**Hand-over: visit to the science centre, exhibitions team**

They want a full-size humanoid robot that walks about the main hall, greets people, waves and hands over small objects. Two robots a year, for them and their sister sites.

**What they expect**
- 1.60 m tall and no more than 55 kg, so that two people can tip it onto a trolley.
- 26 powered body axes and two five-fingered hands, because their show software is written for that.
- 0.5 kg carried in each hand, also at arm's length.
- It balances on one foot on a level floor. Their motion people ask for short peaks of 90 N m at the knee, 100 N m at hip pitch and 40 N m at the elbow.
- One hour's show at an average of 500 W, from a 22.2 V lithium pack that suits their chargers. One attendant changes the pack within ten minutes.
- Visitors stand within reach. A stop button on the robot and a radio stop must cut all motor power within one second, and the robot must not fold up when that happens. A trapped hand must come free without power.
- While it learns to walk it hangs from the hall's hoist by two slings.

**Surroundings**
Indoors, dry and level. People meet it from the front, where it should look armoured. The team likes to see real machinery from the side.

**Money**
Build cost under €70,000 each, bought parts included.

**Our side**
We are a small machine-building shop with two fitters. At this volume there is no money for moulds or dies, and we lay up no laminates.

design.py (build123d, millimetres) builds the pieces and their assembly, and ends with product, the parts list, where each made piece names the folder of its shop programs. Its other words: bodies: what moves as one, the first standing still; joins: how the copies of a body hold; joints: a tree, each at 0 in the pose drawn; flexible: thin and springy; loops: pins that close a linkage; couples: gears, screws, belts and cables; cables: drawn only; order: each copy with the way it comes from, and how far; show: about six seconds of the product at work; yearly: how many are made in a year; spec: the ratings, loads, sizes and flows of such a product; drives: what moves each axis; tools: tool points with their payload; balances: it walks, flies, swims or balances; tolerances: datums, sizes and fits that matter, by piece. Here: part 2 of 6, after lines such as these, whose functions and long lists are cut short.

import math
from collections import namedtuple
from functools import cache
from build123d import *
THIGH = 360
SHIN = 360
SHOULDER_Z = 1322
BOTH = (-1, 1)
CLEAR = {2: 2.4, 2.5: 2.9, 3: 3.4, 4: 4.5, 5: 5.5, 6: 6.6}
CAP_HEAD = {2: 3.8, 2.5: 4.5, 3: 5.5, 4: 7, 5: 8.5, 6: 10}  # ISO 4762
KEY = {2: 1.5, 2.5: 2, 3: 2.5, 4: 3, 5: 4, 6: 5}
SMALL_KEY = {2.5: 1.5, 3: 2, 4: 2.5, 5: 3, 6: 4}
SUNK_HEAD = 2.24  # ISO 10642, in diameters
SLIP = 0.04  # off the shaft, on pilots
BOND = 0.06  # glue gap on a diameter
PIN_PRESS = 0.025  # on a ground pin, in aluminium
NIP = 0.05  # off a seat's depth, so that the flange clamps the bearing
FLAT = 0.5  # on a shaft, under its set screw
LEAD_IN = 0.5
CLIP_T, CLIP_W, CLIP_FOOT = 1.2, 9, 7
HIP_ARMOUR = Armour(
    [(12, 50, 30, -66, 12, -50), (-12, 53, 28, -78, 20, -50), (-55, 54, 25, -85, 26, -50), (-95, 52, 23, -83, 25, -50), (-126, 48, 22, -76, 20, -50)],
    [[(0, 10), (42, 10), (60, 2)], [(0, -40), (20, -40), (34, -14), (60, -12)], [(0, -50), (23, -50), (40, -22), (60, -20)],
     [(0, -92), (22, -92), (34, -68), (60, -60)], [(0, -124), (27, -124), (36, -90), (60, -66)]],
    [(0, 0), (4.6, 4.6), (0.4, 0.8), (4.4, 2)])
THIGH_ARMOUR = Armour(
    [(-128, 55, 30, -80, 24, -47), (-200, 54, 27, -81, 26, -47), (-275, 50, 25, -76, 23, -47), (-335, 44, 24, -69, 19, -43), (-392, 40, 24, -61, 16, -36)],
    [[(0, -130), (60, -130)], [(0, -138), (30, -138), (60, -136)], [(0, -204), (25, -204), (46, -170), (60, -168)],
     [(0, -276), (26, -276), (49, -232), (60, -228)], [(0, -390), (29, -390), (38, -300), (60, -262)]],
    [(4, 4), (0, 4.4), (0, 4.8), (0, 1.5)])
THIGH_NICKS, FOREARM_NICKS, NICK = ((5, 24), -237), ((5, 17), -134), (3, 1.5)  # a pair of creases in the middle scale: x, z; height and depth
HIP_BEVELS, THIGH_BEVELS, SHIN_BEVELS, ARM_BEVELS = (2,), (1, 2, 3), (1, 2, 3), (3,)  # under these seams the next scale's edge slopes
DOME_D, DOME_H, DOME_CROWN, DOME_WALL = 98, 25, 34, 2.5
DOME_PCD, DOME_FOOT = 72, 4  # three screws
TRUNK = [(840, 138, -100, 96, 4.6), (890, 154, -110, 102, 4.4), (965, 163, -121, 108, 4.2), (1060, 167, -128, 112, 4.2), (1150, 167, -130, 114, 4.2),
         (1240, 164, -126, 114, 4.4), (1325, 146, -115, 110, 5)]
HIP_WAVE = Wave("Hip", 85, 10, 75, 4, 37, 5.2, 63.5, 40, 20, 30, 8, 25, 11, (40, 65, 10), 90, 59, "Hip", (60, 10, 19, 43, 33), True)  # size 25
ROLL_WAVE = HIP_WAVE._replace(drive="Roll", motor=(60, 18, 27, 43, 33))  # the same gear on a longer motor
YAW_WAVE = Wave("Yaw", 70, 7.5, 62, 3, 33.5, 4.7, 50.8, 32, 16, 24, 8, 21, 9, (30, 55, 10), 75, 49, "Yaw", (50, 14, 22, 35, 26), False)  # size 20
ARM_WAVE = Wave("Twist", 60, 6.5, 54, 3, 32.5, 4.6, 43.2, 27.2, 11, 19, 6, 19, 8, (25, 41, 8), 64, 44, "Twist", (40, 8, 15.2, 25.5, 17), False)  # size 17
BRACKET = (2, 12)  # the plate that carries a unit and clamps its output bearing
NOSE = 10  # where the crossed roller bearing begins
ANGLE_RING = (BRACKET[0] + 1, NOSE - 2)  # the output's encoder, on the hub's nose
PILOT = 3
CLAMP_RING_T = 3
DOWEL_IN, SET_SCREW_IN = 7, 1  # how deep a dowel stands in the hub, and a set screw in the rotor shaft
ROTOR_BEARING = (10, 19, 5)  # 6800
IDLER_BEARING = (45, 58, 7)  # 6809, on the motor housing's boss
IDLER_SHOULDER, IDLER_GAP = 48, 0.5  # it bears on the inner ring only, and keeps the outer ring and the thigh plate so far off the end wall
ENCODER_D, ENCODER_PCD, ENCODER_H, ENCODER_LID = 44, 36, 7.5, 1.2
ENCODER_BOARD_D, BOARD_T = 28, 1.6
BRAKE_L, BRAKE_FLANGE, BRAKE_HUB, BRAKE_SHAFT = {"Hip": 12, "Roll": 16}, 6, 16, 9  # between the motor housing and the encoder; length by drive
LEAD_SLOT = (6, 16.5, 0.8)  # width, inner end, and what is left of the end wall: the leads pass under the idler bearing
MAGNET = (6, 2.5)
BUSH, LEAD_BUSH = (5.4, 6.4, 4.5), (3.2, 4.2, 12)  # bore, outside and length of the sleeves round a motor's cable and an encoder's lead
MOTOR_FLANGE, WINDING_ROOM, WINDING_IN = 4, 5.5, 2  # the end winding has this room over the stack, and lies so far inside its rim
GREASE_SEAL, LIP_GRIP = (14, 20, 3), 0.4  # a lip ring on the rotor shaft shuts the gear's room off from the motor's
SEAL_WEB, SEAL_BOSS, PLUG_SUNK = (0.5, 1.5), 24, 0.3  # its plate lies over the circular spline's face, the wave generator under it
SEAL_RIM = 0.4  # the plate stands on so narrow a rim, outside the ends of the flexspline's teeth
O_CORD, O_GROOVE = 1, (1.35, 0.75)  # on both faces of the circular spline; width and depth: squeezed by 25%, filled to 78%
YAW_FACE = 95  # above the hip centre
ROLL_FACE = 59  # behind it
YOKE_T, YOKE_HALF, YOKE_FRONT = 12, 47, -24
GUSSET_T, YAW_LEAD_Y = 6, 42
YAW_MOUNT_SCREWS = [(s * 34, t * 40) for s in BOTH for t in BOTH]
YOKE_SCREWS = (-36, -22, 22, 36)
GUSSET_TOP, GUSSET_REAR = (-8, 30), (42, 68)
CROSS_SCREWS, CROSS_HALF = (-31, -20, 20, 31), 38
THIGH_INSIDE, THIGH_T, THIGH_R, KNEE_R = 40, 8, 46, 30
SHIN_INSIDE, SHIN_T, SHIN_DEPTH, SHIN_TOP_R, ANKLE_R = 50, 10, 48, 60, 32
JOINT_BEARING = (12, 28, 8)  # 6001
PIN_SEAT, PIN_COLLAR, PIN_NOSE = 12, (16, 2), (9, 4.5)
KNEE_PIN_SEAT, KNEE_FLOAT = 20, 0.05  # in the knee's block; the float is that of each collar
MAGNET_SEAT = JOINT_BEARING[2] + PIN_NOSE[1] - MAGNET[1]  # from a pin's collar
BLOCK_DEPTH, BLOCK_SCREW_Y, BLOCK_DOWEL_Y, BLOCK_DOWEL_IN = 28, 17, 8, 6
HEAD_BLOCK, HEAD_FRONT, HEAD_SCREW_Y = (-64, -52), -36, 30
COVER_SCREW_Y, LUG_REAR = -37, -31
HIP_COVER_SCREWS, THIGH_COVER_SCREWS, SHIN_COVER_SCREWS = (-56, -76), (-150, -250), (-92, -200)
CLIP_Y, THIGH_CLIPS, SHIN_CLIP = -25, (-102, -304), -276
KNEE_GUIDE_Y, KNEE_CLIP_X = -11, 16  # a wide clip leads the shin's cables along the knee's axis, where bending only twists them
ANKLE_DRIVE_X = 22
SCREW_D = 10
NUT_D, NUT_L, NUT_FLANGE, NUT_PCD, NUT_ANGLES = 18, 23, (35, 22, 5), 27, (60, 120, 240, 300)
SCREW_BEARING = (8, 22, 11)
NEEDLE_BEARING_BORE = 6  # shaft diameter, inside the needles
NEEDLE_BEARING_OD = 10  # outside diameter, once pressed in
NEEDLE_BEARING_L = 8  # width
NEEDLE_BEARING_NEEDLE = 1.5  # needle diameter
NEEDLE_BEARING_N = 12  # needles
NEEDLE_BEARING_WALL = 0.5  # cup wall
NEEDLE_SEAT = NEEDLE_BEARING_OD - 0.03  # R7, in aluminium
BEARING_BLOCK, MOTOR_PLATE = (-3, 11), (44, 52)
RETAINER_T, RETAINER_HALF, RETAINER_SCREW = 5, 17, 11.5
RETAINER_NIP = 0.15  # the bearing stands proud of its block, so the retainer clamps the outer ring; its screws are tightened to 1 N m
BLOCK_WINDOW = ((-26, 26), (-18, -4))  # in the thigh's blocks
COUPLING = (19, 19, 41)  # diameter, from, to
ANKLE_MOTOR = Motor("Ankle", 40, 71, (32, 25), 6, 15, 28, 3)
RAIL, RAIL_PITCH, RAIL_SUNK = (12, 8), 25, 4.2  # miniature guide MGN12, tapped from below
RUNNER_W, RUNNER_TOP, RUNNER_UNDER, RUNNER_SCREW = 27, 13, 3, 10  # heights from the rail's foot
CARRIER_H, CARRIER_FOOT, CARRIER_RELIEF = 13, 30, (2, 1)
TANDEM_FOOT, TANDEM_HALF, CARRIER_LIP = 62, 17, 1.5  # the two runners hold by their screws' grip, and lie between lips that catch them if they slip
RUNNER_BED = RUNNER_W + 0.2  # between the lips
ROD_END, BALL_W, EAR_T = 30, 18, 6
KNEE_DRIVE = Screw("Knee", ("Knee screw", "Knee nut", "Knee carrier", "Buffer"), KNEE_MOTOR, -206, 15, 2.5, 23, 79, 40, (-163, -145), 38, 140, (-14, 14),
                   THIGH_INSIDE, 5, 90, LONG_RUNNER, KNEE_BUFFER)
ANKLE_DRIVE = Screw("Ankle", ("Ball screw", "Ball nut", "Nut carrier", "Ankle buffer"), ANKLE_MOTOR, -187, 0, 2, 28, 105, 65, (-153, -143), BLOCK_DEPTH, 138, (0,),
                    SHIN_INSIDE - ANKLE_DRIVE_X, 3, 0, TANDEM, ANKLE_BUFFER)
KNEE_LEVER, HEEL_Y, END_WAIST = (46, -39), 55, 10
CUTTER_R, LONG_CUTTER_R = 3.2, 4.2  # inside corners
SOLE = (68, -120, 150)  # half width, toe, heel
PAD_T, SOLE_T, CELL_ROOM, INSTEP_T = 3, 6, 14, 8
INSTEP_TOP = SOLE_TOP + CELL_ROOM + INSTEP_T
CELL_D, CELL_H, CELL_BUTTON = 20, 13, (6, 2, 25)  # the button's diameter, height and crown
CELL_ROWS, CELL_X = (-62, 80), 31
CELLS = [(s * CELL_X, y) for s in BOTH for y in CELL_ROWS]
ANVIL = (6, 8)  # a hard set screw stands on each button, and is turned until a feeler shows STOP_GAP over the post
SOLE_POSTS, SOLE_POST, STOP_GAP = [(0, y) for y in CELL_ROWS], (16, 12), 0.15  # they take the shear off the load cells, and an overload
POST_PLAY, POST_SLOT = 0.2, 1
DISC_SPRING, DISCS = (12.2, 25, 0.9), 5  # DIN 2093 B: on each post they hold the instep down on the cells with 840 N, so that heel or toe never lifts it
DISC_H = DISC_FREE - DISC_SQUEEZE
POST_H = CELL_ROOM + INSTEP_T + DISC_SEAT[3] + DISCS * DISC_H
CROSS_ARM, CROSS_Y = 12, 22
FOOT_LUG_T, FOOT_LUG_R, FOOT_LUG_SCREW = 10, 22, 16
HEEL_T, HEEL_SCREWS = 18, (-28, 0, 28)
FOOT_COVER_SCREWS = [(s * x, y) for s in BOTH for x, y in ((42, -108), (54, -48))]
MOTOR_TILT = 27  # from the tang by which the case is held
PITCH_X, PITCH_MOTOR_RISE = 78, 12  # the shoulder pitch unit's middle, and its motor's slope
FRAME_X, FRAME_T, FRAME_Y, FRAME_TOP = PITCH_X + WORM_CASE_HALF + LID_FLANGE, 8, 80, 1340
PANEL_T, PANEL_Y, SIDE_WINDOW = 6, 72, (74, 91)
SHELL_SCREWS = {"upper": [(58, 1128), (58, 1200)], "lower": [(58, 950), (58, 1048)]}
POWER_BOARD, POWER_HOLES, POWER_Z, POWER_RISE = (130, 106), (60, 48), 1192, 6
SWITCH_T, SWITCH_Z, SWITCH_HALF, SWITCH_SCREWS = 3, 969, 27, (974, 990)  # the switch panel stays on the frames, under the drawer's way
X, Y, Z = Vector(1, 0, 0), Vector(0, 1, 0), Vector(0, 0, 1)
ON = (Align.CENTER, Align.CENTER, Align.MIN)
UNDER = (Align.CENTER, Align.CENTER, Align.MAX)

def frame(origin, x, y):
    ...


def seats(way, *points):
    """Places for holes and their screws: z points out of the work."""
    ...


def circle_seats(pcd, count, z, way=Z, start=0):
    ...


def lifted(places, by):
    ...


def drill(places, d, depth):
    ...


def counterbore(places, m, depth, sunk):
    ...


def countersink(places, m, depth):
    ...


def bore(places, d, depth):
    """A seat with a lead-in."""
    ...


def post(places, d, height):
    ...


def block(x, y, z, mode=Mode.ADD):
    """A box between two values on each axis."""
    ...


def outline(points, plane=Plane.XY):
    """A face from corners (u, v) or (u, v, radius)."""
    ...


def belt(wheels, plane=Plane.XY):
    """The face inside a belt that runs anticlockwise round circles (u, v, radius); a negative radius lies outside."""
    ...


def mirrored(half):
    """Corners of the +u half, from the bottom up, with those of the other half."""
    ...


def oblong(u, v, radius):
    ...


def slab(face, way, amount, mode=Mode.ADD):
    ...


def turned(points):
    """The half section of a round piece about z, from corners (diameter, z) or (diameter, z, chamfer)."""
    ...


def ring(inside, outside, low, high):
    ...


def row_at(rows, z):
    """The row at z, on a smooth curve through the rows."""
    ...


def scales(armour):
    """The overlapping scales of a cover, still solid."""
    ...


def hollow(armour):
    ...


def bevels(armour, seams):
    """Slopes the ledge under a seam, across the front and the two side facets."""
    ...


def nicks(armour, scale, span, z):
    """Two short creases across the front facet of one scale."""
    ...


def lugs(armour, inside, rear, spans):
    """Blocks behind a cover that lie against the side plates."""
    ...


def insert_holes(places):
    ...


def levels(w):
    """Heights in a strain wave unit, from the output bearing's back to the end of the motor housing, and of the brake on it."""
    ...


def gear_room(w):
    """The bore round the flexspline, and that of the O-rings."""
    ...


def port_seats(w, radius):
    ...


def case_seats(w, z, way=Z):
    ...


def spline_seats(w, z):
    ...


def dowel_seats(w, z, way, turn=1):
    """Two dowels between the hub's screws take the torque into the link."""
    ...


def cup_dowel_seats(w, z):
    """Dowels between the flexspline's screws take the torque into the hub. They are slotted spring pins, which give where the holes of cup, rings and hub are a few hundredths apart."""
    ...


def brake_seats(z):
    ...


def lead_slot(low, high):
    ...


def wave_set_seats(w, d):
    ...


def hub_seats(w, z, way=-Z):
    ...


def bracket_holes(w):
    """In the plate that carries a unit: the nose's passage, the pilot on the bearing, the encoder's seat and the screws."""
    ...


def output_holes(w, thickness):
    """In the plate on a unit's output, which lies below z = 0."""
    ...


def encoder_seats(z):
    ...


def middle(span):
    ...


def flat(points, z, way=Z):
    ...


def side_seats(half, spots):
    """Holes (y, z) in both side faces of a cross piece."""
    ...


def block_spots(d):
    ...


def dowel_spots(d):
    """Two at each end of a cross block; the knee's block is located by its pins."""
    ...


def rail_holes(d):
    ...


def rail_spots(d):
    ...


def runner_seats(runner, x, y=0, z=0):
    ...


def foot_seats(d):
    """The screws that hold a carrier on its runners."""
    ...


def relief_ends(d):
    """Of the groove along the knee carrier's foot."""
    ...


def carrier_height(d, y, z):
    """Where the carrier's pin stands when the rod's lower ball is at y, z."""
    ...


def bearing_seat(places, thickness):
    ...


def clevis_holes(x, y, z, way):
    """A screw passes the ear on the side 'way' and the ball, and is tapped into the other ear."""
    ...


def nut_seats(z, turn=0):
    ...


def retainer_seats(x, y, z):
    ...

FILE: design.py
def inside_panel(way, x, z):
    """On the inner face of the front (-1) or rear (1) panel."""
    return frame((x, way * PANEL_Y, z), way * X, Z)


def power_seats(z):
    return [frame((0, PANEL_Y + PANEL_T, POWER_Z), -X, Z) * p for p in flat([(s * POWER_HOLES[0], t * POWER_HOLES[1]) for s in BOTH for t in BOTH], z)]


def pitch_place(s):
    return Pos(s * PITCH_X, 0, SHOULDER_Z) * Rot(PITCH_MOTOR_RISE - MOTOR_TILT, 0, 0) * frame((0, 0, 0), Y, Z)


def shell_spots(level, way):
    return [(way * y, z) for y, z in SHELL_SCREWS[level]]


def edge_seats(heights, rise):
    """Behind the rear edges of the side frames."""
    return seats(Y, *[(s * (FRAME_X + FRAME_T / 2), FRAME_Y + rise, z) for s in BOTH for z in heights])


def on_switch_panel(x, z):
    return frame((x, FRAME_Y + SWITCH_T, z), -X, Z)


def back_face(z):
    """A level pad on the back shell, for what is mounted through it."""
    return math.floor(row_at(TRUNK, z)[3]) + 2


# ======== Standard parts

@cache
def make_cap_screw(m, length):
    with BuildPart() as screw:
        revolve(turned([(0, -length), (m, -length, 0.12 * m), (m, 0), (CAP_HEAD[m], 0), (CAP_HEAD[m], m, 0.09 * m), (0, m)]), Axis.Z)
        with BuildSketch(Plane.XY.offset(m)):
            RegularPolygon(KEY[m] / 2, 6, major_radius=False)
        extrude(amount=-0.55 * m, mode=Mode.SUBTRACT)
    return screw.part


@cache
def make_button_screw(m, length):
    with BuildPart() as screw:
        revolve(turned([(0, -length), (m, -length, 0.12 * m), (m, 0), (1.9 * m, 0), (1.9 * m, 0.08 * m), (1.55 * m, 0.33 * m), (0.9 * m, 0.55 * m),
                        (0, 0.55 * m)]), Axis.Z)
        with BuildSketch(Plane.XY.offset(0.55 * m)):
            RegularPolygon(SMALL_KEY[m] / 2, 6, major_radius=False)
        extrude(amount=-0.33 * m, mode=Mode.SUBTRACT)
    return screw.part


@cache
def make_countersunk_screw(m, length):
    with BuildPart() as screw:
        revolve(turned([(0, -length), (m, -length, 0.1 * m), (m, -(SUNK_HEAD - 1) * m / 2), (SUNK_HEAD * m, 0), (0, 0)]), Axis.Z)
        with BuildSketch():
            RegularPolygon(SMALL_KEY[m] / 2, 6, major_radius=False)
        extrude(amount=-0.44 * m, mode=Mode.SUBTRACT)
    return screw.part


@cache
def make_set_screw(m, length):
    with BuildPart() as screw:
        revolve(turned([(0, -length), (m, -length, 0.12 * m), (m, 0), (0, 0)]), Axis.Z)
        with BuildSketch():
            RegularPolygon(m / 4, 6, major_radius=False)
        extrude(amount=-0.39 * length, mode=Mode.SUBTRACT)
    return screw.part


@cache
def make_tapping_screw(d, length):
    with BuildPart() as screw:
        revolve(turned([(0, -length), (0.2 * d, -length), (d, 0.8 * d - length), (d, 0), (1.9 * d, 0), (1.9 * d, 0.83 * d, 0.3 * d), (0, 0.83 * d)]), Axis.Z)
        with Locations((0, 0, 0.83 * d)):
            Box(d, 0.2 * d, 0.4 * d, align=UNDER, mode=Mode.SUBTRACT)
            Box(0.2 * d, d, 0.4 * d, align=UNDER, mode=Mode.SUBTRACT)
    return screw.part


@cache
def make_thin_nut(m, across_flats, height):
    with BuildPart() as nut:
        with BuildSketch():
            RegularPolygon(across_flats / 2, 6, major_radius=False)
            Circle(m / 2, mode=Mode.SUBTRACT)
        extrude(amount=height)
    return nut.part


@cache
def make_ring(inside, outside, low, high):
    with BuildPart() as part:
        revolve(ring(inside, outside, low, high), Axis.Z)
    return part.part


@cache
def make_pin(d, length, chamfer=0.2):
    with BuildPart() as pin:
        revolve(turned([(0, 0), (d, 0, chamfer), (d, length, chamfer), (0, length)]), Axis.Z)
    return pin.part


@cache
def make_spring_pin(d, length):
    with BuildPart() as pin:
        revolve(turned([(0.6 * d, 0), (d, 0, 0.2), (d, length, 0.2), (0.6 * d, length)]), Axis.Z)
        block((-0.06 * d, 0.06 * d), (-d, 0), (0, length), Mode.SUBTRACT)
    return pin.part


@cache
def make_cable_clip(d):
    """Its screw stands at the origin, and the cable runs along y."""
    eye = seats(Y, (d / 2 + CLIP_FOOT, -CLIP_W / 2, d / 2 + CLIP_T + 0.2))
    with BuildPart() as clip:
        block((-4.5, d / 2 + CLIP_FOOT), (-CLIP_W / 2, CLIP_W / 2), (0, 2 * CLIP_T))
        post(eye, d + 2 * CLIP_T, CLIP_W)
        drill(lifted(eye, CLIP_W), d, CLIP_W)
        Hole(CLEAR[3] / 2)
    return clip.part


@cache
def make_inner_ring(d, outside, width):
    with BuildPart() as part:
        land = d + 0.32 * (outside - d)
        revolve(turned([(d, 0, 0.3), (land, 0), (land, width), (d, width, 0.3)]), Axis.Z)
    return part.part


@cache
def make_outer_ring(d, outside, width):
    with BuildPart() as part:
        lip, land, sunk = d + 0.32 * (outside - d) + 0.1, d + 0.7 * (outside - d), 0.4
        revolve(turned([(lip, sunk), (land, sunk), (land, 0), (outside, 0, 0.3), (outside, width, 0.3), (land, width), (land, width - sunk),
                        (lip, width - sunk)]), Axis.Z)
    return part.part


# ======== Dome, on the shoulders, elbows and hips

DOME_SEATS = circle_seats(DOME_PCD, 3, 0, start=90)


@cache
def make_dome():
    rim, crown, step = DOME_D / 2, DOME_CROWN / 2, DOME_CROWN / 2 + 6
    with BuildPart() as dome:
        with BuildSketch(Plane.XZ):
            with BuildLine():
                Polyline((step, DOME_H - 3), (crown + 3, DOME_H - 2.8), (crown, DOME_H), (0, DOME_H), (0, DOME_H - DOME_WALL), (crown - 1, DOME_H - DOME_WALL),
                         (step - 1, DOME_H - DOME_WALL - 2.5))
                RadiusArc((step - 1, DOME_H - DOME_WALL - 2.5), (rim - DOME_WALL, 3), rim)
                Polyline((rim - DOME_WALL, 3), (rim - DOME_WALL, 0), (rim, 0), (rim, 4))
                RadiusArc((step, DOME_H - 3), (rim, 4), rim)
            make_face()
        revolve(axis=Axis.Z)
        post(DOME_SEATS, 10, 12)
        with BuildPart(mode=Mode.ADD):
            post(lifted(DOME_SEATS, 12), 10, 6)
            add(Solid.revolve(outline([(0, 0), (rim - 2, 0), (rim - 2, 4), (rim - 9, 12), (step + 6, DOME_H - 6), (0, DOME_H - 6)], Plane.XZ), 360, Axis.Z),
                mode=Mode.INTERSECT)
        counterbore(lifted(DOME_SEATS, DOME_H), 3, DOME_H, DOME_H - DOME_FOOT)
    return dome.part


# ======== Strain wave units

def gear_housing(w):
    z, seat, room = levels(w), w.roller[1], gear_room(w)
    groove, floor = room + 2 * O_GROOVE[0], z.spline - O_GROOVE[1]
    with BuildPart() as housing:
        revolve(turned([(seat, BRACKET[1] + NIP, LEAD_IN), (w.case, BRACKET[1] + NIP, LEAD_IN), (w.case, z.spline + PILOT, LEAD_IN),
                        (w.od, z.spline + PILOT, LEAD_IN), (w.od, z.spline), (groove, z.spline), (groove, floor),
                        (room, floor), (room, z.bearing + 2), (seat - 6, z.bearing + 2), (seat - 6, z.bearing), (seat, z.bearing)]), Axis.Z)
        drill(case_seats(w, BRACKET[1], -Z) + spline_seats(w, z.spline), w.m, 2 * w.m + 3)
    return housing.part


def motor_housing(w):
    z, (stator, stack, *_), boss, seat = levels(w), w.motor, IDLER_BEARING[0], ROTOR_BEARING[1]
    body = [(stator + 5, z.wall + 3, LEAD_IN), (boss, z.wall + 3)] if stator + 5 > boss else []
    if w is HIP_WAVE:
        plate = 2 * THIGH_INSIDE
        body = [(stator + 5, plate - IDLER_GAP, 0.2), (IDLER_SHOULDER, plate - IDLER_GAP), (IDLER_SHOULDER, plate), (boss, plate)]
    room, groove, floor = gear_room(w), gear_room(w) + 2 * O_GROOVE[0], z.top + O_GROOVE[1]
    flange, winding = z.top + MOTOR_FLANGE, stator / 2 - WINDING_IN
    with BuildPart() as housing:
        revolve(turned([(w.od, z.top - PILOT, LEAD_IN), (w.case, z.top - PILOT, LEAD_IN), (w.case, flange, LEAD_IN), (stator + 5, flange), *body,
                        (boss, z.end, LEAD_IN),
                        (seat, z.end, LEAD_IN), (seat, z.end - ROTOR_BEARING[2]), (seat - 2, z.end - ROTOR_BEARING[2]), (seat - 2, z.wall + ROTOR_BEARING[2]),
                        (seat, z.wall + ROTOR_BEARING[2]), (seat, z.wall, LEAD_IN),
                        (stator - 2, z.wall), (stator - 2, z.stack + stack), (stator + BOND, z.stack + stack), (stator + BOND, z.top + SEAL_WEB[1], LEAD_IN),
                        (room, z.top + SEAL_WEB[1]), (room, floor), (groove, floor), (groove, z.top), (w.od, z.top)]), Axis.Z)
        drill(spline_seats(w, flange), CLEAR[w.m], MOTOR_FLANGE)
        drill(brake_seats(z.end) if w.brake else encoder_seats(z.end), 3, 8)
        drill(port_seats(w, winding + 6), BUSH[1], 6)
        with Locations(*port_seats(w, winding)):
            Cone(0, BUSH[1] / 2, 0.3 * BUSH[1], align=UNDER, mode=Mode.SUBTRACT)  # the drill's point
        if w is HIP_WAVE:
            lead_slot(z.wall + LEAD_SLOT[2], z.end)
    return housing.part


def seal_plate(w):
    """The wall between gear and motor. z = 0 is the circular spline's face, on which its rim stands."""
    (shaft, seat, width), (low, high), rim, relief = GREASE_SEAL, SEAL_WEB, gear_room(w) - BOND, gear_room(w) - 2 * SEAL_RIM
    with BuildPart() as plate:
        revolve(turned([(shaft + 2, low), (relief, low), (relief, 0), (rim, 0), (rim, high, 0.2), (SEAL_BOSS, high), (SEAL_BOSS, high + width, 0.3),
                        (seat, high + width, LEAD_IN), (seat, high), (shaft + 2, high)]), Axis.Z)
    return plate.part


def output_hub(w):
    z, journal = levels(w), w.roller[0]
    with BuildPart() as hub:
        revolve(turned([(0, -PILOT), (w.bore - SLIP, -PILOT, LEAD_IN), (w.bore - SLIP, 0), (journal + 5, 0, LEAD_IN), (journal + 5, NOSE), (journal, NOSE),
                        (journal, z.bearing - NIP, 0.3),
                        (w.bore - SLIP, z.bearing - NIP), (w.bore - SLIP, z.cup + PILOT, LEAD_IN), (0, z.cup + PILOT)]), Axis.Z)
        drill(hub_seats(w, 0), w.m, z.bearing)
        bore(dowel_seats(w, 0, -Z) + cup_dowel_seats(w, z.bearing - NIP), w.m, DOWEL_IN + 1)
    return hub.part


def clamp_ring(w):
    with BuildPart() as part:
        revolve(ring(w.bore + 0.4, w.roller[0] + 5, 0, CLAMP_RING_T), Axis.Z)
        drill(hub_seats(w, 0), CLEAR[w.m], CLAMP_RING_T)
        drill(cup_dowel_seats(w, CLAMP_RING_T), w.m, CLAMP_RING_T)
    return part.part


def rotor_shaft(w):
    z, (_, stack, _, _, rotor), journal, nose = levels(w), w.motor, ROTOR_BEARING[0], BRAKE_SHAFT - BOND
    collar, tip, land, shoulder = z.end + MAGNET[1], z.tip + MAGNET[1], GREASE_SEAL[0], z.top - PLUG_SUNK
    with BuildPart() as shaft:
        revolve(turned([(0, z.hub - 2), (w.shaft - 0.02, z.hub - 2, LEAD_IN), (w.shaft - 0.02, shoulder), (land, shoulder, LEAD_IN), (land, z.stack),
                        (rotor - BOND, z.stack, 0.3), (rotor - BOND, z.stack + stack), (rotor + 2, z.stack + stack),
                        (rotor + 2, z.stack + stack + 1.5), (journal + 2.5, z.stack + stack + 1.5), (journal + 2.5, z.wall), (journal, z.wall),
                        (journal, z.end), (journal - 0.4, z.end), (journal - 0.4, z.end + 1.1), (journal, z.end + 1.1), (journal, collar, 0.3),
                        *([(nose, collar), (nose, tip, 0.3)] if w.brake else []), (MAGNET[0] + 0.1, tip), (MAGNET[0] + 0.1, z.tip), (0, z.tip)]), Axis.Z)
        drill(wave_set_seats(w, w.shaft), w.m + 0.1, SET_SCREW_IN)  # the set screws' tips drive and locate the wave generator
        if w.brake:
            block((-nose, nose), (nose / 2 - FLAT, nose), (collar + 0.5, tip), Mode.SUBTRACT)
    return shaft.part


@cache
def make_circular_spline(w):
    z = levels(w)
    with BuildPart() as spline:
        revolve(turned([(w.pitch_d + 0.1, z.spline), (w.od, z.spline, 0.6), (w.od, z.top, 0.6), (w.pitch_d + 0.1, z.top)]), Axis.Z)
        drill(spline_seats(w, z.top), w.m + 0.5, w.width)
    return spline.part


@cache
def make_flexspline(w):
    z, d, t = levels(w), 0.993 * w.pitch_d, 0.024 * w.pitch_d
    with BuildPart() as cup:
        revolve(turned([(w.bore, z.cup), (w.boss, z.cup), (w.boss, z.cup + t / 4), (d - t / 2, z.cup + t / 4, 1.8 * t), (d - t / 2, z.spline - t / 2),
                        (d, z.spline), (d, z.top),
                        (d - 1.5 * t, z.top), (d - 1.5 * t, z.cup + 0.75 * t, 1.5 * t), (w.boss, z.cup + 0.75 * t), (w.boss, z.boss),
                        (w.bore, z.boss)]), Axis.Z)
        drill(hub_seats(w, z.boss, Z), w.m + 0.5, z.boss - z.cup)
        drill(cup_dowel_seats(w, z.boss), w.m, z.boss - z.cup)
    return cup.part


@cache
def make_wave_generator(w):
    """Its hub points into the cup."""
    z, race, face = levels(w), 0.82 * w.pitch_d, levels(w).top - PLUG_SUNK
    with BuildPart() as plug:
        revolve(turned([(w.shaft, z.hub), (w.hub, z.hub), (w.hub, z.spline), (0.95 * w.pitch_d, z.spline), (0.95 * w.pitch_d, face), (race + 3, face),
                        (race + 3, z.top - 3), (race - 3, z.top - 3), (race - 3, face), (w.shaft, face)]), Axis.Z)
        drill(wave_set_seats(w, w.hub), w.m, w.hub / 2)
    return plug.part


@cache
def make_grease_seal():
    shaft, outside, width = GREASE_SEAL
    with BuildPart() as seal:
        revolve(turned([(shaft - LIP_GRIP, 0.8), (shaft + 1.2, 0.3), (shaft + 2.6, width - 1), (outside - 2, width - 1), (outside - 2, 0), (outside, 0, 0.3),
                        (outside, width), (shaft + 1.6, width)]), Axis.Z)
    return seal.part


@cache
def make_o_ring(w):
    with BuildPart() as part:
        Torus((gear_room(w) + O_CORD) / 2, O_CORD / 2)
    return part.part


@cache
def make_stator(w):
    z, (od, stack, length, inside, _) = levels(w), w.motor
    low, high, winding = z.stack - (length - stack) / 2, z.stack + (length + stack) / 2, od - 2 * WINDING_IN
    with BuildPart() as stator:
        revolve(turned([(inside + 2, low, 1), (winding, low, 1), (winding, z.stack), (od, z.stack), (od, z.stack + stack), (winding, z.stack + stack),
                        (winding, high, 1), (inside + 2, high, 1),
                        (inside + 2, z.stack + stack), (inside, z.stack + stack), (inside, z.stack), (inside + 2, z.stack)]), Axis.Z)
    return stator.part


@cache
def make_rotor(w):
    z, (_, stack, _, inside, hole) = levels(w), w.motor
    return make_ring(hole, inside - 1.2, z.stack, z.stack + stack)


@cache
def make_angle_ring(w):
    return make_ring(w.roller[0] + 5 + BOND, w.roller[0] + 9, *ANGLE_RING)


@cache
def make_angle_reader(w):
    return make_ring(w.roller[0] + 10, w.reader - BOND, *ANGLE_RING)


@cache
def make_brake_body(length):
    """Springs clamp its disc; the coil frees it."""
    with BuildPart() as body:
        revolve(turned([(BRAKE_HUB + 0.2, 0), (ENCODER_D, 0, 0.3), (ENCODER_D, length, 0.3), (BRAKE_HUB + 0.2, length)]), Axis.Z)
        counterbore(brake_seats(length), 3, length, length - BRAKE_FLANGE)
        drill(encoder_seats(length), 3, 8)
        lead_slot(0, length)
    return body.part


@cache
def make_brake_hub(length):
    span = (MAGNET[1] + 1, length - 1)
    with BuildPart() as hub:
        revolve(ring(BRAKE_SHAFT, BRAKE_HUB, *span), Axis.Z)
        block((-3, 3), (BRAKE_SHAFT / 2 - FLAT, BRAKE_SHAFT / 2 + 1), span)
    return hub.part


@cache
def make_circlip():
    """DIN 471, for a 10 mm shaft."""
    with BuildPart() as clip:
        with BuildSketch():
            with Locations((0, 0.3)):
                Circle(6.3)
            Circle(4.8, mode=Mode.SUBTRACT)
            with Locations((0, -6)):
                Rectangle(1.5, 4, mode=Mode.SUBTRACT)
        extrude(amount=1)
    return clip.part


@cache
def make_encoder_cap():
    with BuildPart() as cap:
        revolve(turned([(ENCODER_BOARD_D + 0.5, 0), (ENCODER_D, 0), (ENCODER_D, ENCODER_H, 2), (0, ENCODER_H), (0, ENCODER_H - ENCODER_LID),
                        (ENCODER_BOARD_D + 0.5, ENCODER_H - ENCODER_LID)]), Axis.Z)
        counterbore(encoder_seats(ENCODER_H), 3, ENCODER_H, ENCODER_H - 4)
        block((-5, 5), (0, ENCODER_D), (0, 4.7), Mode.SUBTRACT)  # plug and lead
    return cap.part


@cache
def make_encoder_board():
    with BuildPart() as board:
        Cylinder(ENCODER_BOARD_D / 2, BOARD_T, align=ON)
    return board.part


@cache
def make_hip_gear_housing():
    return gear_housing(HIP_WAVE)


@cache
def make_hip_motor_housing():
    return motor_housing(HIP_WAVE)


@cache
def make_hip_seal_plate():
    return seal_plate(HIP_WAVE)


@cache
def make_hip_output_hub():
    return output_hub(HIP_WAVE)


@cache
def make_hip_clamp_ring():
    return clamp_ring(HIP_WAVE)


@cache
def make_hip_rotor_shaft():
    return rotor_shaft(HIP_WAVE)


@cache
def make_roll_motor_housing():
    return motor_housing(ROLL_WAVE)


@cache
def make_roll_rotor_shaft():
    return rotor_shaft(ROLL_WAVE)


@cache
def make_yaw_gear_housing():
    return gear_housing(YAW_WAVE)


@cache
def make_yaw_motor_housing():
    return motor_housing(YAW_WAVE)


@cache
def make_yaw_seal_plate():
    return seal_plate(YAW_WAVE)


@cache
def make_yaw_output_hub():
    return output_hub(YAW_WAVE)


@cache
def make_yaw_clamp_ring():
    return clamp_ring(YAW_WAVE)


@cache
def make_yaw_rotor_shaft():
    return rotor_shaft(YAW_WAVE)


@cache
def make_twist_gear_housing():
    return gear_housing(ARM_WAVE)


@cache
def make_twist_motor_housing():
    return motor_housing(ARM_WAVE)


@cache
def make_twist_seal_plate():
    return seal_plate(ARM_WAVE)


@cache
def make_twist_output_hub():
    return output_hub(ARM_WAVE)


@cache
def make_twist_clamp_ring():
    return clamp_ring(ARM_WAVE)


@cache
def make_twist_rotor_shaft():
    return rotor_shaft(ARM_WAVE)


# ======== Hip

@cache
def make_yaw_mount():
    with BuildPart() as mount:
        slab(outline(oblong((-43, 43), (-49, 49), 9), Plane.XY.offset(BRACKET[0])), Z, BRACKET[1] - BRACKET[0])
        bracket_holes(YAW_WAVE)
        drill(flat(YAW_MOUNT_SCREWS, BRACKET[1]), 5, BRACKET[1])
        drill(flat([(s * 5, YAW_LEAD_Y) for s in BOTH], BRACKET[1]), 6.5, BRACKET[1])  # the encoder's lead, on a left or a right leg
    return mount.part


@cache
def make_hip_yoke():
    rear = ROLL_FACE + BRACKET[0]
    with BuildPart() as yoke:
        slab(outline([(-YOKE_HALF, YOKE_FRONT, 9), (YOKE_HALF, YOKE_FRONT, 9), (YOKE_HALF, rear), (-YOKE_HALF, rear)]), -Z, YOKE_T)
        output_holes(YAW_WAVE, YOKE_T)
        drill(flat([(0, 40)], 0), 24, YOKE_T)
        drill(seats(Y, *[(x, rear, -YOKE_T / 2) for x in YOKE_SCREWS]), 5, 14)
        drill(side_seats(YOKE_HALF, [(y, -YOKE_T / 2) for y in GUSSET_TOP]), 4, 13)
    return yoke.part

@cache
def make_roll_bracket():
    with BuildPart() as bracket:
        slab(belt([(0, 0, YOKE_HALF), (YOKE_HALF, YAW_FACE, 0), (-YOKE_HALF, YAW_FACE, 0)], Plane.XY.offset(BRACKET[0])), Z, BRACKET[1] - BRACKET[0])
        bracket_holes(HIP_WAVE)
        drill(flat([(0, 64)], BRACKET[1]), 24, BRACKET[1])
        drill(flat([(x, YAW_FACE - YOKE_T / 2) for x in YOKE_SCREWS], BRACKET[1]), CLEAR[5], BRACKET[1])
        drill(side_seats(YOKE_HALF, [(v, middle(BRACKET)) for v in GUSSET_REAR]), 4, 13)
    return bracket.part


GUSSET_SPOTS = [(y, YAW_FACE - YOKE_T / 2) for y in GUSSET_TOP] + [(ROLL_FACE + middle(BRACKET), z) for z in GUSSET_REAR]


@cache
def make_hip_gusset():
    rear = ROLL_FACE + BRACKET[1] + 2
    with BuildPart() as gusset:
        slab(outline([(-16, YAW_FACE - YOKE_T - 1, 4), (30, 72, 30), (ROLL_FACE, 34, 4), (rear, 34, 4), (rear, YAW_FACE + 1, 4), (-16, YAW_FACE + 1, 4)]),
             Z, GUSSET_T)
        drill(flat(GUSSET_SPOTS, GUSSET_T), CLEAR[4], GUSSET_T)
    return gusset.part


@cache
def make_cross_back():
    edge = BRACKET[1] - THIGH_INSIDE
    with BuildPart() as back:
        slab(belt([(edge, -CROSS_HALF, 0), (edge + 14, 8 - CROSS_HALF, 8), (0, 0, 26), (edge + 14, CROSS_HALF - 8, 8), (edge, CROSS_HALF, 0)]), -Z, YOKE_T)
        output_holes(HIP_WAVE, YOKE_T)
        drill(seats(-X, *[(edge, v, -YOKE_T / 2) for v in CROSS_SCREWS]), 5, 13)
    return back.part


@cache
def make_cross_ring():
    with BuildPart() as plate:
        slab(belt([(0, 0, YOKE_HALF), (ROLL_FACE - 4, 4 - CROSS_HALF, 4), (ROLL_FACE - 4, CROSS_HALF - 4, 4)], Plane.XY.offset(BRACKET[0])), Z,
             BRACKET[1] - BRACKET[0])
        bracket_holes(HIP_WAVE)
        counterbore(flat([(ROLL_FACE - YOKE_T / 2, v) for v in CROSS_SCREWS], BRACKET[0], -Z), 5, BRACKET[1], 4)
    return plate.part


# ======== Thigh and shin. The side plates are even about their middle, so left and right share them

KNEE_PIN_Z = carrier_height(KNEE_DRIVE, KNEE_LEVER[0], KNEE_LEVER[1] - THIGH)


def thigh_plate(outer):
    """z = 0 is the face toward the drive."""
    with BuildPart() as plate:
        slab(belt([(0, 0, THIGH_R), (10 - THIGH_R, -255, 10), (0, -THIGH, KNEE_R), (THIGH_R - 10, -255, 10)]), Z, THIGH_T)
        slab(outline(oblong((-17, 17), (-146, -72), 16)), Z, THIGH_T, Mode.SUBTRACT)
        bore(flat([(0, -THIGH)], 0, -Z), PIN_COLLAR[0], THIGH_T)
        bore(flat(dowel_spots(KNEE_DRIVE), 0, -Z), 4, THIGH_T)
        countersink(flat(block_spots(KNEE_DRIVE), THIGH_T), 4, THIGH_T)
        drill(flat([(s * COVER_SCREW_Y, z) for s in BOTH for z in HIP_COVER_SCREWS + THIGH_COVER_SCREWS], THIGH_T), CLEAR[3], THIGH_T)
        drill(flat([(s * CLIP_Y, THIGH_CLIPS[outer]) for s in BOTH], THIGH_T), 3, THIGH_T)
        for s in BOTH if outer else ():  # way in for the knee rod's screw
            slab(outline(oblong((s * (KNEE_DRIVE.y + KNEE_DRIVE.reach - 6), s * 60), (KNEE_PIN_Z - 6.5, KNEE_PIN_Z + 6.5), 6)), Z, THIGH_T, Mode.SUBTRACT)
        if outer:
            bore(flat([(0, 0)], 0, -Z), IDLER_BEARING[1], IDLER_BEARING[2])
            drill(flat([(0, 0)], 0, -Z), IDLER_BEARING[1] - 3, THIGH_T)
            drill(lifted(DOME_SEATS, THIGH_T), 3, THIGH_T)
        else:
            bore(flat([(0, 0)], 0, -Z), HIP_WAVE.bore, THIGH_T)
            drill(hub_seats(HIP_WAVE, 0), CLEAR[4], THIGH_T)
            bore(dowel_seats(HIP_WAVE, 0, -Z, -1), HIP_WAVE.m, THIGH_T)
            counterbore(flat(rail_spots(KNEE_DRIVE), THIGH_T), 4, THIGH_T, RAIL_SUNK)
    return plate.part


@cache
def make_outer_thigh_plate():
    return thigh_plate(outer=True)


@cache
def make_inner_thigh_plate():
    return thigh_plate(outer=False)


HEAD_SPOTS = [(s * HEAD_SCREW_Y, middle(HEAD_BLOCK)) for s in BOTH]
ANKLE_PIN_Z = carrier_height(ANKLE_DRIVE, HEEL_Y, -SHIN)


@cache
def make_shin_plate():
    corner = SHIN_DEPTH - 10
    with BuildPart() as plate:
        # The round top covers the thigh plate's edge through the whole bend, so that the two never shut on a finger
        slab(belt([(0, 0, SHIN_TOP_R), (-SHIN_DEPTH - 10, -40, -10), (-corner, -250, 10), (0, -SHIN, ANKLE_R), (corner, -250, 10),
                   (SHIN_DEPTH + 10, -40, -10)]), Z, SHIN_T)
        slab(outline(oblong((-15, 15), (-126, -74), 14)), Z, SHIN_T, Mode.SUBTRACT)
        bearing_seat(flat([(0, 0), (0, -SHIN)], 0, -Z), SHIN_T)
        bore(flat(dowel_spots(ANKLE_DRIVE), 0, -Z), 4, SHIN_T)
        countersink(flat(block_spots(ANKLE_DRIVE), SHIN_T), 4, SHIN_T)
        counterbore(flat(rail_spots(ANKLE_DRIVE), SHIN_T), 4, SHIN_T, RAIL_SUNK)
        countersink(flat(HEAD_SPOTS, SHIN_T), 5, SHIN_T)
        drill(flat([(s * COVER_SCREW_Y, z) for s in BOTH for z in SHIN_COVER_SCREWS], SHIN_T), CLEAR[3], SHIN_T)
        drill(flat([(s * ANKLE_DRIVE.reach, ANKLE_PIN_Z) for s in BOTH], SHIN_T), 11, SHIN_T)  # way in for the rod's screw
        drill(flat([(s * CLIP_Y, SHIN_CLIP) for s in BOTH], SHIN_T), 3, SHIN_T)
        drill([Pos(0, z) * Rot(0, 0, 90) * p for z in (0, -SHIN) for p in encoder_seats(SHIN_T)], 3, SHIN_T)
    return plate.part


def trunnion_section(seat, gap, stock=0):
    """z = 0 is the face it is pressed into, and its collar reaches across the gap to the bearing; the nose holds an encoder's magnet."""
    d, collar, (nose, rise), pocket = JOINT_BEARING[0] + 2 * stock, PIN_COLLAR[0] - SLIP, PIN_NOSE, MAGNET[0] + 0.1
    end, lead_in = gap + JOINT_BEARING[2], LEAD_IN + stock
    return turned([(0, -seat), (d + PIN_PRESS, -seat, lead_in), (d + PIN_PRESS, 0), (collar, 0), (collar, gap, 0.3), (d, gap), (d, end, lead_in), (nose, end),
                   (nose, end + rise, 0.3), (pocket, end + rise), (pocket, gap + MAGNET_SEAT), (0, gap + MAGNET_SEAT)])


ANKLE_PIN, KNEE_PIN = (PIN_SEAT, PIN_COLLAR[1]), (KNEE_PIN_SEAT, SHIN_INSIDE - THIGH_INSIDE - KNEE_FLOAT)


@cache
def make_trunnion_pin():
    with BuildPart() as pin:
        revolve(trunnion_section(*ANKLE_PIN), Axis.Z)
    return pin.part


@cache
def make_knee_pin():
    """Its collar fills the thigh plate and seats on the block, so the plate's thickness does not count in the knee's width."""
    with BuildPart() as pin:
        revolve(trunnion_section(*KNEE_PIN), Axis.Z)
    return pin.part


def cross_block(half, span, depths, dowels=True):
    block((-half, half), depths, span)
    drill(side_seats(half, [(s * BLOCK_SCREW_Y, middle(span)) for s in BOTH]), 4, 12)
    if dowels:
        bore(side_seats(half, [(s * BLOCK_DOWEL_Y, middle(span)) for s in BOTH]), 4, BLOCK_DOWEL_IN + 1.5)


def drive_block(half, span, d):
    """It carries the driver tray in front and the guard behind."""
    cross_block(half, span, (-BLOCK_DEPTH, d.back))
    tray_seat = seats(-Y, (0, -BLOCK_DEPTH, middle(span)))
    drill(tray_seat + seats(Y, (0, d.back, middle(span))), 3, 9)
    if d is KNEE_DRIVE:
        slab(outline(oblong(*BLOCK_WINDOW, 6.5), Plane.XY.offset(span[0])), Z, span[1] - span[0], Mode.SUBTRACT)
        drill(tray_seat, 3, BLOCK_DEPTH + middle(BLOCK_WINDOW[1]))  # through, into the window


def bearing_block(half, screws, d):
    top = BEARING_BLOCK[1] - RETAINER_NIP
    with BuildPart() as part:
        drive_block(half, BEARING_BLOCK, d)
        block((-half, half), (-BLOCK_DEPTH, d.back), (top, BEARING_BLOCK[1]), Mode.SUBTRACT)
        bore(flat([(x, d.y) for x in screws], top), SCREW_BEARING[1], SCREW_BEARING[2] - RETAINER_NIP)
        drill(flat([(x, d.y) for x in screws], top), SCREW_BEARING[1] - 4, 20)
        drill([p for x in screws for p in retainer_seats(x, d.y, top)], 4, 10)
    return part.part


def motor_seats(motor, z, way=-Z):
    return circle_seats(motor.pcd, 4, z, way, 45)


def motor_plate(half, screws, d):
    with BuildPart() as part:
        drive_block(half, MOTOR_PLATE, d)
        bore(flat([(x, d.y) for x in screws], MOTOR_PLATE[1]), d.motor.pilot, 10)
        drill([Pos(x, d.y) * p for x in screws for p in motor_seats(d.motor, MOTOR_PLATE[0])], CLEAR[d.motor.m], 10)
    return part.part


def make_needle_bearing_cup():
    with BuildPart() as cup:
        Cylinder(NEEDLE_BEARING_OD / 2, NEEDLE_BEARING_L)
        fillet(cup.edges().filter_by(GeomType.CIRCLE), 0.8 * NEEDLE_BEARING_WALL)  # drawn and rolled over
        Cylinder(NEEDLE_BEARING_OD / 2 - NEEDLE_BEARING_WALL, NEEDLE_BEARING_L - 2 * NEEDLE_BEARING_WALL, mode=Mode.SUBTRACT)
        Cylinder(NEEDLE_BEARING_BORE / 2 + 0.2 * NEEDLE_BEARING_NEEDLE, NEEDLE_BEARING_L, mode=Mode.SUBTRACT)  # the lips keep the cage in
    return Pos(0, 0, NEEDLE_BEARING_L / 2) * cup.part


def make_needle_bearing_needles():
    middle, room = (NEEDLE_BEARING_BORE + NEEDLE_BEARING_NEEDLE) / 2, NEEDLE_BEARING_L - 2 * NEEDLE_BEARING_WALL
    with BuildPart() as needles:
        Cylinder(middle + 0.25 * NEEDLE_BEARING_NEEDLE, room - 0.2)  # the cage
        Cylinder(middle - 0.2 * NEEDLE_BEARING_NEEDLE, room, mode=Mode.SUBTRACT)
        with PolarLocations(middle, NEEDLE_BEARING_N):
            Cylinder(NEEDLE_BEARING_NEEDLE / 2 - 0.01, room - 0.4 * NEEDLE_BEARING_NEEDLE - 0.6)
    return Pos(0, 0, NEEDLE_BEARING_L / 2) * needles.part


ANKLE_SCREWS = (-ANKLE_DRIVE_X, ANKLE_DRIVE_X)


@cache
def make_thigh_bearing_block():
    return bearing_block(THIGH_INSIDE, (0,), KNEE_DRIVE)


@cache
def make_shin_bearing_block():
    return bearing_block(SHIN_INSIDE, ANKLE_SCREWS, ANKLE_DRIVE)


@cache
def make_thigh_motor_plate():
    return motor_plate(THIGH_INSIDE, (0,), KNEE_DRIVE)


@cache
def make_shin_motor_plate():
    return motor_plate(SHIN_INSIDE, ANKLE_SCREWS, ANKLE_DRIVE)


def knee_pin_seats():
    return side_seats(THIGH_INSIDE, [(0, middle(KNEE_DRIVE.end))])


@cache
def make_thigh_end_block():
    """The knee's block: both knee pins are pressed into it."""
    d = KNEE_DRIVE
    with BuildPart() as part:
        cross_block(THIGH_INSIDE, d.end, (-BLOCK_SCREW_Y - 5, d.y + d.buffer[1] / 2), dowels=False)
        bore(knee_pin_seats(), JOINT_BEARING[0], THIGH_INSIDE)
        bore(flat([(0, d.y)], d.end[1]), NEEDLE_SEAT, d.end[1] - d.end[0])
        drill(flat([(0, KNEE_GUIDE_Y)], d.end[0], -Z), 3, 9)
    return part.part


@cache
def make_shin_end_block():
    (low, high), depth = ANKLE_DRIVE.end, BLOCK_SCREW_Y + 5
    with BuildPart() as part:
        cross_block(SHIN_INSIDE, (low, high), (-depth, depth))
        for s in BOTH:
            slab(outline(oblong((-34, 34), (s * END_WAIST, s * 40), 5), Plane.XY.offset(low)), Z, high - low, Mode.SUBTRACT)
        bore(flat([(x, 0) for x in ANKLE_SCREWS], high), NEEDLE_SEAT, high - low)
    return part.part


@cache
def make_knee_lever():
    """The shin's top block, with the ears that the knee rod pushes on."""
    (y, z), (low, high) = KNEE_LEVER, HEAD_BLOCK
    with BuildPart() as lever:
        block((-SHIN_INSIDE, SHIN_INSIDE), (HEAD_FRONT, y + 10), HEAD_BLOCK)
        for s in BOTH:
            block((s * BALL_W / 2, s * (BALL_W / 2 + EAR_T)), (y - 9, y + 10), (high, z + 8))
        slab(belt([(x, 0, ANKLE_MOTOR.d / 2 + 1) for x in ANKLE_SCREWS], Plane.XY.offset(low)), Z, high - low, Mode.SUBTRACT)
        drill(side_seats(SHIN_INSIDE, HEAD_SPOTS), 5, 14)
        drill(seats(-Y, *[(s * KNEE_CLIP_X, HEAD_FRONT, middle(HEAD_BLOCK)) for s in BOTH]), 3, 9)
        drill(seats(X, (BALL_W / 2 + EAR_T, y, z)), 6.1, BALL_W + 2 * EAR_T)
    return lever.part


@cache
def make_bearing_retainer():
    """The body's weight pushes the knee's screw up against it."""
    with BuildPart() as retainer:
        slab(outline(oblong((-RETAINER_HALF, RETAINER_HALF), (-RETAINER_HALF, RETAINER_HALF), 5)), Z, RETAINER_T)
        drill(flat([(0, 0)], RETAINER_T), SCREW_BEARING[1] - 4, RETAINER_T)
        drill(retainer_seats(0, 0, RETAINER_T), CLEAR[4], RETAINER_T)
    return retainer.part


def carrier(d, body, pin_side, length, corner):
    """About the screw, level with the rod's pin. Its foot at +x lies on the runners, which take the rod's tilting moment off the nut."""
    ear, outer, tip, floor, face = BALL_W / 2, BALL_W / 2 + EAR_T, d.reach + 8, d.reach - 11, d.wall - RUNNER_TOP
    fork = [(outer, tip, 1), (ear, tip, 1), (ear, floor, corner), (-ear, floor, corner), (-ear, tip, 1), (-outer, tip, 1)]
    slab(outline(fork + body, Plane.XY.offset(-CARRIER_H / 2)), Z, CARRIER_H)
    block((face - d.foot, face), (d.rails[0] - d.y - RUNNER_W / 2 - 0.5, d.rails[-1] - d.y + RUNNER_W / 2 + 0.5), (-length / 2, length / 2))
    drill(flat([(0, 0)], CARRIER_H / 2), NUT_D, CARRIER_H)
    drill(nut_seats(CARRIER_H / 2, d.turn), 4, CARRIER_H)
    countersink(foot_seats(d), 3, d.foot)
    clevis_holes(0, d.reach, 0, pin_side)


@cache
def make_nut_carrier():
    d, inside = ANKLE_DRIVE, RUNNER_BED / 2
    face, span = d.wall - RUNNER_TOP, (-TANDEM_FOOT / 2, TANDEM_FOOT / 2)
    with BuildPart() as part:
        carrier(d, [(-15, 16, 4), (-12, 11, 7.5), (-12, -TANDEM_HALF, 4), (face, -TANDEM_HALF)], 1, TANDEM_FOOT, LONG_CUTTER_R)
        for s in BOTH:
            block((face - d.foot, face + CARRIER_LIP), (s * inside, s * TANDEM_HALF), span)
    return part.part


@cache
def make_knee_carrier():
    d = KNEE_DRIVE
    (x, _), (_, end) = relief_ends(d)
    with BuildPart() as part:
        carrier(d, [(-15, 17, 6.5), (-17, 11, 4), (-17, -12, 4), (6, -12, 6.5), (22, -43), (27, -43), (27, 13), (15, 13, CUTTER_R)], -1, CARRIER_FOOT, CUTTER_R)
        for s in BOTH:  # room for the countersink
            block((x - CARRIER_RELIEF[0] / 2, x + CARRIER_RELIEF[0] / 2), (-60, end), (s * (CARRIER_H / 2 - CARRIER_RELIEF[1]), s * CARRIER_H), Mode.SUBTRACT)
            drill(flat([(x, end)], s * CARRIER_H / 2, s * Z), *CARRIER_RELIEF)
    return part.part


def rail_section(play=0):
    """Its foot lies at x = 0, and it rises toward -x."""
    half, high = RAIL[0] / 2 + play, RAIL[1] + play
    side = [(half, 0), (half, 4.5 + play), (half - 1, 4.5 + play), (half - 1, 6.5 - play), (half, 6.5 - play), (half, high)]
    return outline([(-v, u) for u, v in mirrored(side)])


def rail_seats(d):
    return seats(X, *[(0, 0, z) for z in rail_holes(d)])


@cache
def make_rail(d):
    with BuildPart() as rail:
        slab(Pos(0, 0, -d.rail / 2) * rail_section(), Z, d.rail)
        drill(rail_seats(d), 4, RAIL[1])
    return rail.part


@cache
def make_runner(kind):
    with BuildPart() as runner:
        block((-RUNNER_TOP, -RUNNER_UNDER), (-RUNNER_W / 2, RUNNER_W / 2), (-kind.length / 2, kind.length / 2))
        slab(Pos(0, 0, -kind.length / 2) * rail_section(0.02), Z, kind.length, Mode.SUBTRACT)
        drill(runner_seats(kind, -RUNNER_TOP), 3, 3.8)
    return runner.part


@cache
def make_ball_screw(d):
    with BuildPart() as screw:
        revolve(turned([(0, d.end[1] - 10), (NEEDLE_BEARING_BORE, d.end[1] - 10, LEAD_IN), (NEEDLE_BEARING_BORE, d.end[1] + 1),
                        (SCREW_D, d.end[1] + 1, LEAD_IN), (SCREW_D, 0), (8, 0), (8, 18, LEAD_IN), (6, 18), (6, 28, LEAD_IN), (0, 28)]), Axis.Z)
        block((-3, 3), (3 - FLAT, 4), (COUPLING[1] + 1, 28), Mode.SUBTRACT)
    return screw.part


@cache
def make_ball_nut():
    across_ends, across_flats, flange = NUT_FLANGE
    with BuildPart() as nut:
        with BuildSketch(Plane.XY.offset(CARRIER_H / 2)):
            Circle(across_ends / 2)
            Rectangle(across_flats, across_ends + 2, mode=Mode.INTERSECT)
        extrude(amount=flange)
        post(flat([(0, 0)], CARRIER_H / 2, -Z), NUT_D - 0.02, NUT_L)
        Hole(SCREW_D / 2 + 0.03)
        drill(nut_seats(CARRIER_H / 2 + flange), 4.5, flange)
    return nut.part


def coupling_seats(motor, reach):
    return seats(Y, (0, reach(6), COUPLING[1] + 5), (0, reach(motor.shaft), COUPLING[2] - 5))


@cache
def make_coupling(motor):
    d, low, high = COUPLING
    with BuildPart() as part:
        revolve(turned([(6, low), (d, low, LEAD_IN), (d, low + 9), (d - 3, low + 9), (d - 3, high - 9), (d, high - 9), (d, high, LEAD_IN), (6, high)]), Axis.Z)
        drill(flat([(0, 0)], high), motor.shaft, high - low - 10)
        drill(coupling_seats(motor, lambda _: d / 2), 4, d / 2)
    return part.part


@cache
def make_motor_case(motor):
    """With a spring-applied brake and an incremental encoder at its tail."""
    face, tail, (can, more) = MOTOR_PLATE[1], MOTOR_PLATE[1] + motor.length, motor.tail
    with BuildPart() as case:
        revolve(turned([(motor.shaft + 0.06, face - 2), (motor.pilot - 0.02, face - 2), (motor.pilot - 0.02, face), (motor.d, face, 1), (motor.d, tail, 1.5),
                        (can, tail), (can, tail + more, 2), (0, tail + more), (0, tail), (motor.shaft + 0.06, tail)]), Axis.Z)
        drill(motor_seats(motor, face), motor.m, 6)
    return case.part


@cache
def make_motor_shaft(motor):
    with BuildPart() as shaft:
        revolve(turned([(0, COUPLING[1] + 11), (motor.shaft, COUPLING[1] + 11, LEAD_IN), (motor.shaft, MOTOR_PLATE[1] + motor.length - 0.1),
                        (0, MOTOR_PLATE[1] + motor.length - 0.1)]), Axis.Z)
        block((-4, 4), (motor.shaft / 2 - FLAT, motor.shaft), COUPLING[1:], Mode.SUBTRACT)
    return shaft.part


@cache
def make_rod_end():
    """The ball's bore lies along x, the tapped shank along z."""
    with BuildPart() as eye:
        Cylinder(10, 6.6, rotation=(0, 90, 0))
        revolve(turned([(0, 8), (6, 8), (9, 13), (9, ROD_END - 6), (11, ROD_END - 5), (11, ROD_END), (0, ROD_END)]), Axis.Z)
        Sphere(7.53, mode=Mode.SUBTRACT)
        drill(flat([(0, 0)], ROD_END), 6, 14)
    return eye.part


@cache
def make_rod_ball():
    with BuildPart() as ball:
        Sphere(7.5, rotation=(0, 90, 0))
        Cylinder(4.25, BALL_W, rotation=(0, 90, 0))
        Cylinder(3.01, BALL_W, rotation=(0, 90, 0), mode=Mode.SUBTRACT)
    return ball.part


# ======== Foot

def cross_pin_seats():
    return side_seats(SHIN_INSIDE - PIN_COLLAR[1], [(0, 0)]) + [p for s in BOTH for p in seats(s * Y, (0, s * CROSS_Y, 0))]


@cache
def make_ankle_cross():
    reach, arm = SHIN_INSIDE - PIN_COLLAR[1], CROSS_ARM
    with BuildPart() as cross:
        slab(outline(mirrored([(arm, -CROSS_Y, 2), (arm, -arm, 6.5), (reach, -arm, 2), (reach, arm, 2), (arm, arm, 6.5), (arm, CROSS_Y, 2)]),
                     Plane.XY.offset(-arm)), Z, 2 * arm)
        bore(cross_pin_seats()[:2], JOINT_BEARING[0], reach)
        bore(cross_pin_seats()[2:], JOINT_BEARING[0], CROSS_Y)
    return cross.part


@cache
def make_foot_lug():
    """z = 0 is the face toward the cross."""
    with BuildPart() as lug:
        slab(belt([(0, 0, FOOT_LUG_R), (-26, INSTEP_TOP, 0), (26, INSTEP_TOP, 0)]), Z, FOOT_LUG_T)
        bearing_seat(flat([(0, 0)], 0, -Z), FOOT_LUG_T)
        drill(encoder_seats(FOOT_LUG_T), 3, FOOT_LUG_T)
        drill(seats(-Y, *[(s * FOOT_LUG_SCREW, INSTEP_TOP, FOOT_LUG_T / 2) for s in BOTH]), 5, 15)
    return lug.part


@cache
def make_heel_block():
    """Two pairs of ears for the ankle rods; it lies in x, y as it stands in x, z."""
    inner, outer = ANKLE_DRIVE_X - BALL_W / 2, ANKLE_DRIVE_X + BALL_W / 2
    with BuildPart() as heel:
        half = [(outer + EAR_T, INSTEP_TOP), (outer + EAR_T, 7, 1), (outer, 7, 1), (outer, -16, 5), (inner, -16, 5), (inner, 7, 1)]
        slab(outline(mirrored(half), Plane.XY.offset(-HEEL_T / 2)), Z, HEEL_T)
        slab(outline(oblong((-27, 27), (INSTEP_TOP + 20, -24), 6), Plane.XY.offset(-HEEL_T / 2)), Z, HEEL_T, Mode.SUBTRACT)
        for s in BOTH:
            clevis_holes(s * ANKLE_DRIVE_X, 0, 0, s)
        drill(seats(-Y, *[(x, INSTEP_TOP, 0) for x in HEEL_SCREWS]), 5, 15)
    return heel.part


LUG_Y = CROSS_Y + PIN_COLLAR[1]
INSTEP_SPOTS = [(s * FOOT_LUG_SCREW, t * (LUG_Y + FOOT_LUG_T / 2)) for s in BOTH for t in BOTH] + [(x, HEEL_Y) for x in HEEL_SCREWS]


@cache
def make_instep():
    (front, rear), guide = CELL_ROWS, SOLE_POST[1] + POST_PLAY
    with BuildPart() as instep:
        slab(outline(oblong((-41, 41), (front - 14, rear + 14), 12), Plane.XY.offset(INSTEP_TOP)), -Z, INSTEP_T)
        slab(outline(oblong((-24, 24), (-16, 16), 8), Plane.XY.offset(INSTEP_TOP)), -Z, INSTEP_T, Mode.SUBTRACT)
        countersink(flat(INSTEP_SPOTS, INSTEP_TOP - INSTEP_T, -Z), 5, INSTEP_T)
        drill(flat(CELLS, INSTEP_TOP), ANVIL[0], INSTEP_T)
        drill(flat([(0, front)], INSTEP_TOP), guide, INSTEP_T)
        slab(belt([(0, rear + s * POST_SLOT / 2, guide / 2) for s in BOTH], Plane.XY.offset(INSTEP_TOP)), -Z, INSTEP_T, Mode.SUBTRACT)
    return instep.part


def sole_outline(z):
    half, toe, heel = SOLE
    return outline(oblong((-half, half), (toe, heel), 6), Plane.XY.offset(z))


@cache
def make_sole():
    with BuildPart() as sole:
        slab(sole_outline(0), Z, SOLE_T)
        countersink(flat(CELLS, 0, -Z), 4, SOLE_T)
        countersink(flat(SOLE_POSTS, 0, -Z), 5, SOLE_T)
        countersink(flat(FOOT_COVER_SCREWS, 0, -Z), 3, SOLE_T)
    return sole.part


@cache
def make_sole_pad():
    with BuildPart() as pad:
        slab(sole_outline(0), Z, PAD_T)
        drill(flat(CELLS + SOLE_POSTS + FOOT_COVER_SCREWS, PAD_T), 10, PAD_T)
    return pad.part


@cache
def make_load_cell():
    """Only its base is screwed down: the instep rocks on its crown, and cannot bend it."""
    button, rise, crown = CELL_BUTTON
    edge = CELL_H - crown + math.sqrt(crown**2 - button**2 / 4)
    with BuildPart() as cell:
        revolve(turned([(0, 0), (CELL_D, 0, LEAD_IN), (CELL_D, CELL_H - rise, 1), (button, CELL_H - rise), (button, edge), (0, edge)]), Axis.Z)
        with BuildSketch(Plane.XZ):
            with BuildLine():
                Polyline((0, CELL_H), (0, edge), (button / 2, edge))
                RadiusArc((0, CELL_H), (button / 2, edge), crown)
            make_face()
        revolve(axis=Axis.Z)
        drill(flat([(0, 0)], 0, -Z), 4, 6)
    return cell.part


@cache
def make_sole_post():
    """Its nose guides the instep and the disc springs; the instep lands on its shoulder before a load cell is overloaded."""
    (d, nose), shoulder = SOLE_POST, CELL_ROOM - STOP_GAP
    with BuildPart() as part:
        revolve(turned([(0, 0), (d, 0, LEAD_IN), (d, shoulder, 0.2), (nose, shoulder), (nose, POST_H, LEAD_IN), (0, POST_H)]), Axis.Z)
        drill(flat([(0, 0)], 0, -Z) + flat([(0, 0)], POST_H), 5, 12)
    return part.part


@cache
def make_disc_spring():
    """As it sits, squeezed."""
    inside, outside, thick = DISC_SPRING
    with BuildPart() as disc:
        revolve(turned([(outside, 0), (outside, thick), (inside, DISC_H), (inside, DISC_H - thick)]), Axis.Z)
    return disc.part


# ======== Leg armour

def leg_cover(armour, inside, screws, sloped, creases=None):
    with BuildPart() as cover:
        add(scales(armour))
        bevels(armour, sloped)
        if creases:
            nicks(armour, 2, *creases)
        add(hollow(armour), mode=Mode.SUBTRACT)
        add(lugs(armour, inside, LUG_REAR, [(z - 6, z + 6) for z in screws]))
        insert_holes(side_seats(inside, [(COVER_SCREW_Y, z) for z in screws]))
    return cover.part


@cache
def make_hip_cover():
    return leg_cover(HIP_ARMOUR, THIGH_INSIDE, HIP_COVER_SCREWS, HIP_BEVELS)


@cache
def make_thigh_cover():
    return leg_cover(THIGH_ARMOUR, THIGH_INSIDE, THIGH_COVER_SCREWS, THIGH_BEVELS, THIGH_NICKS)
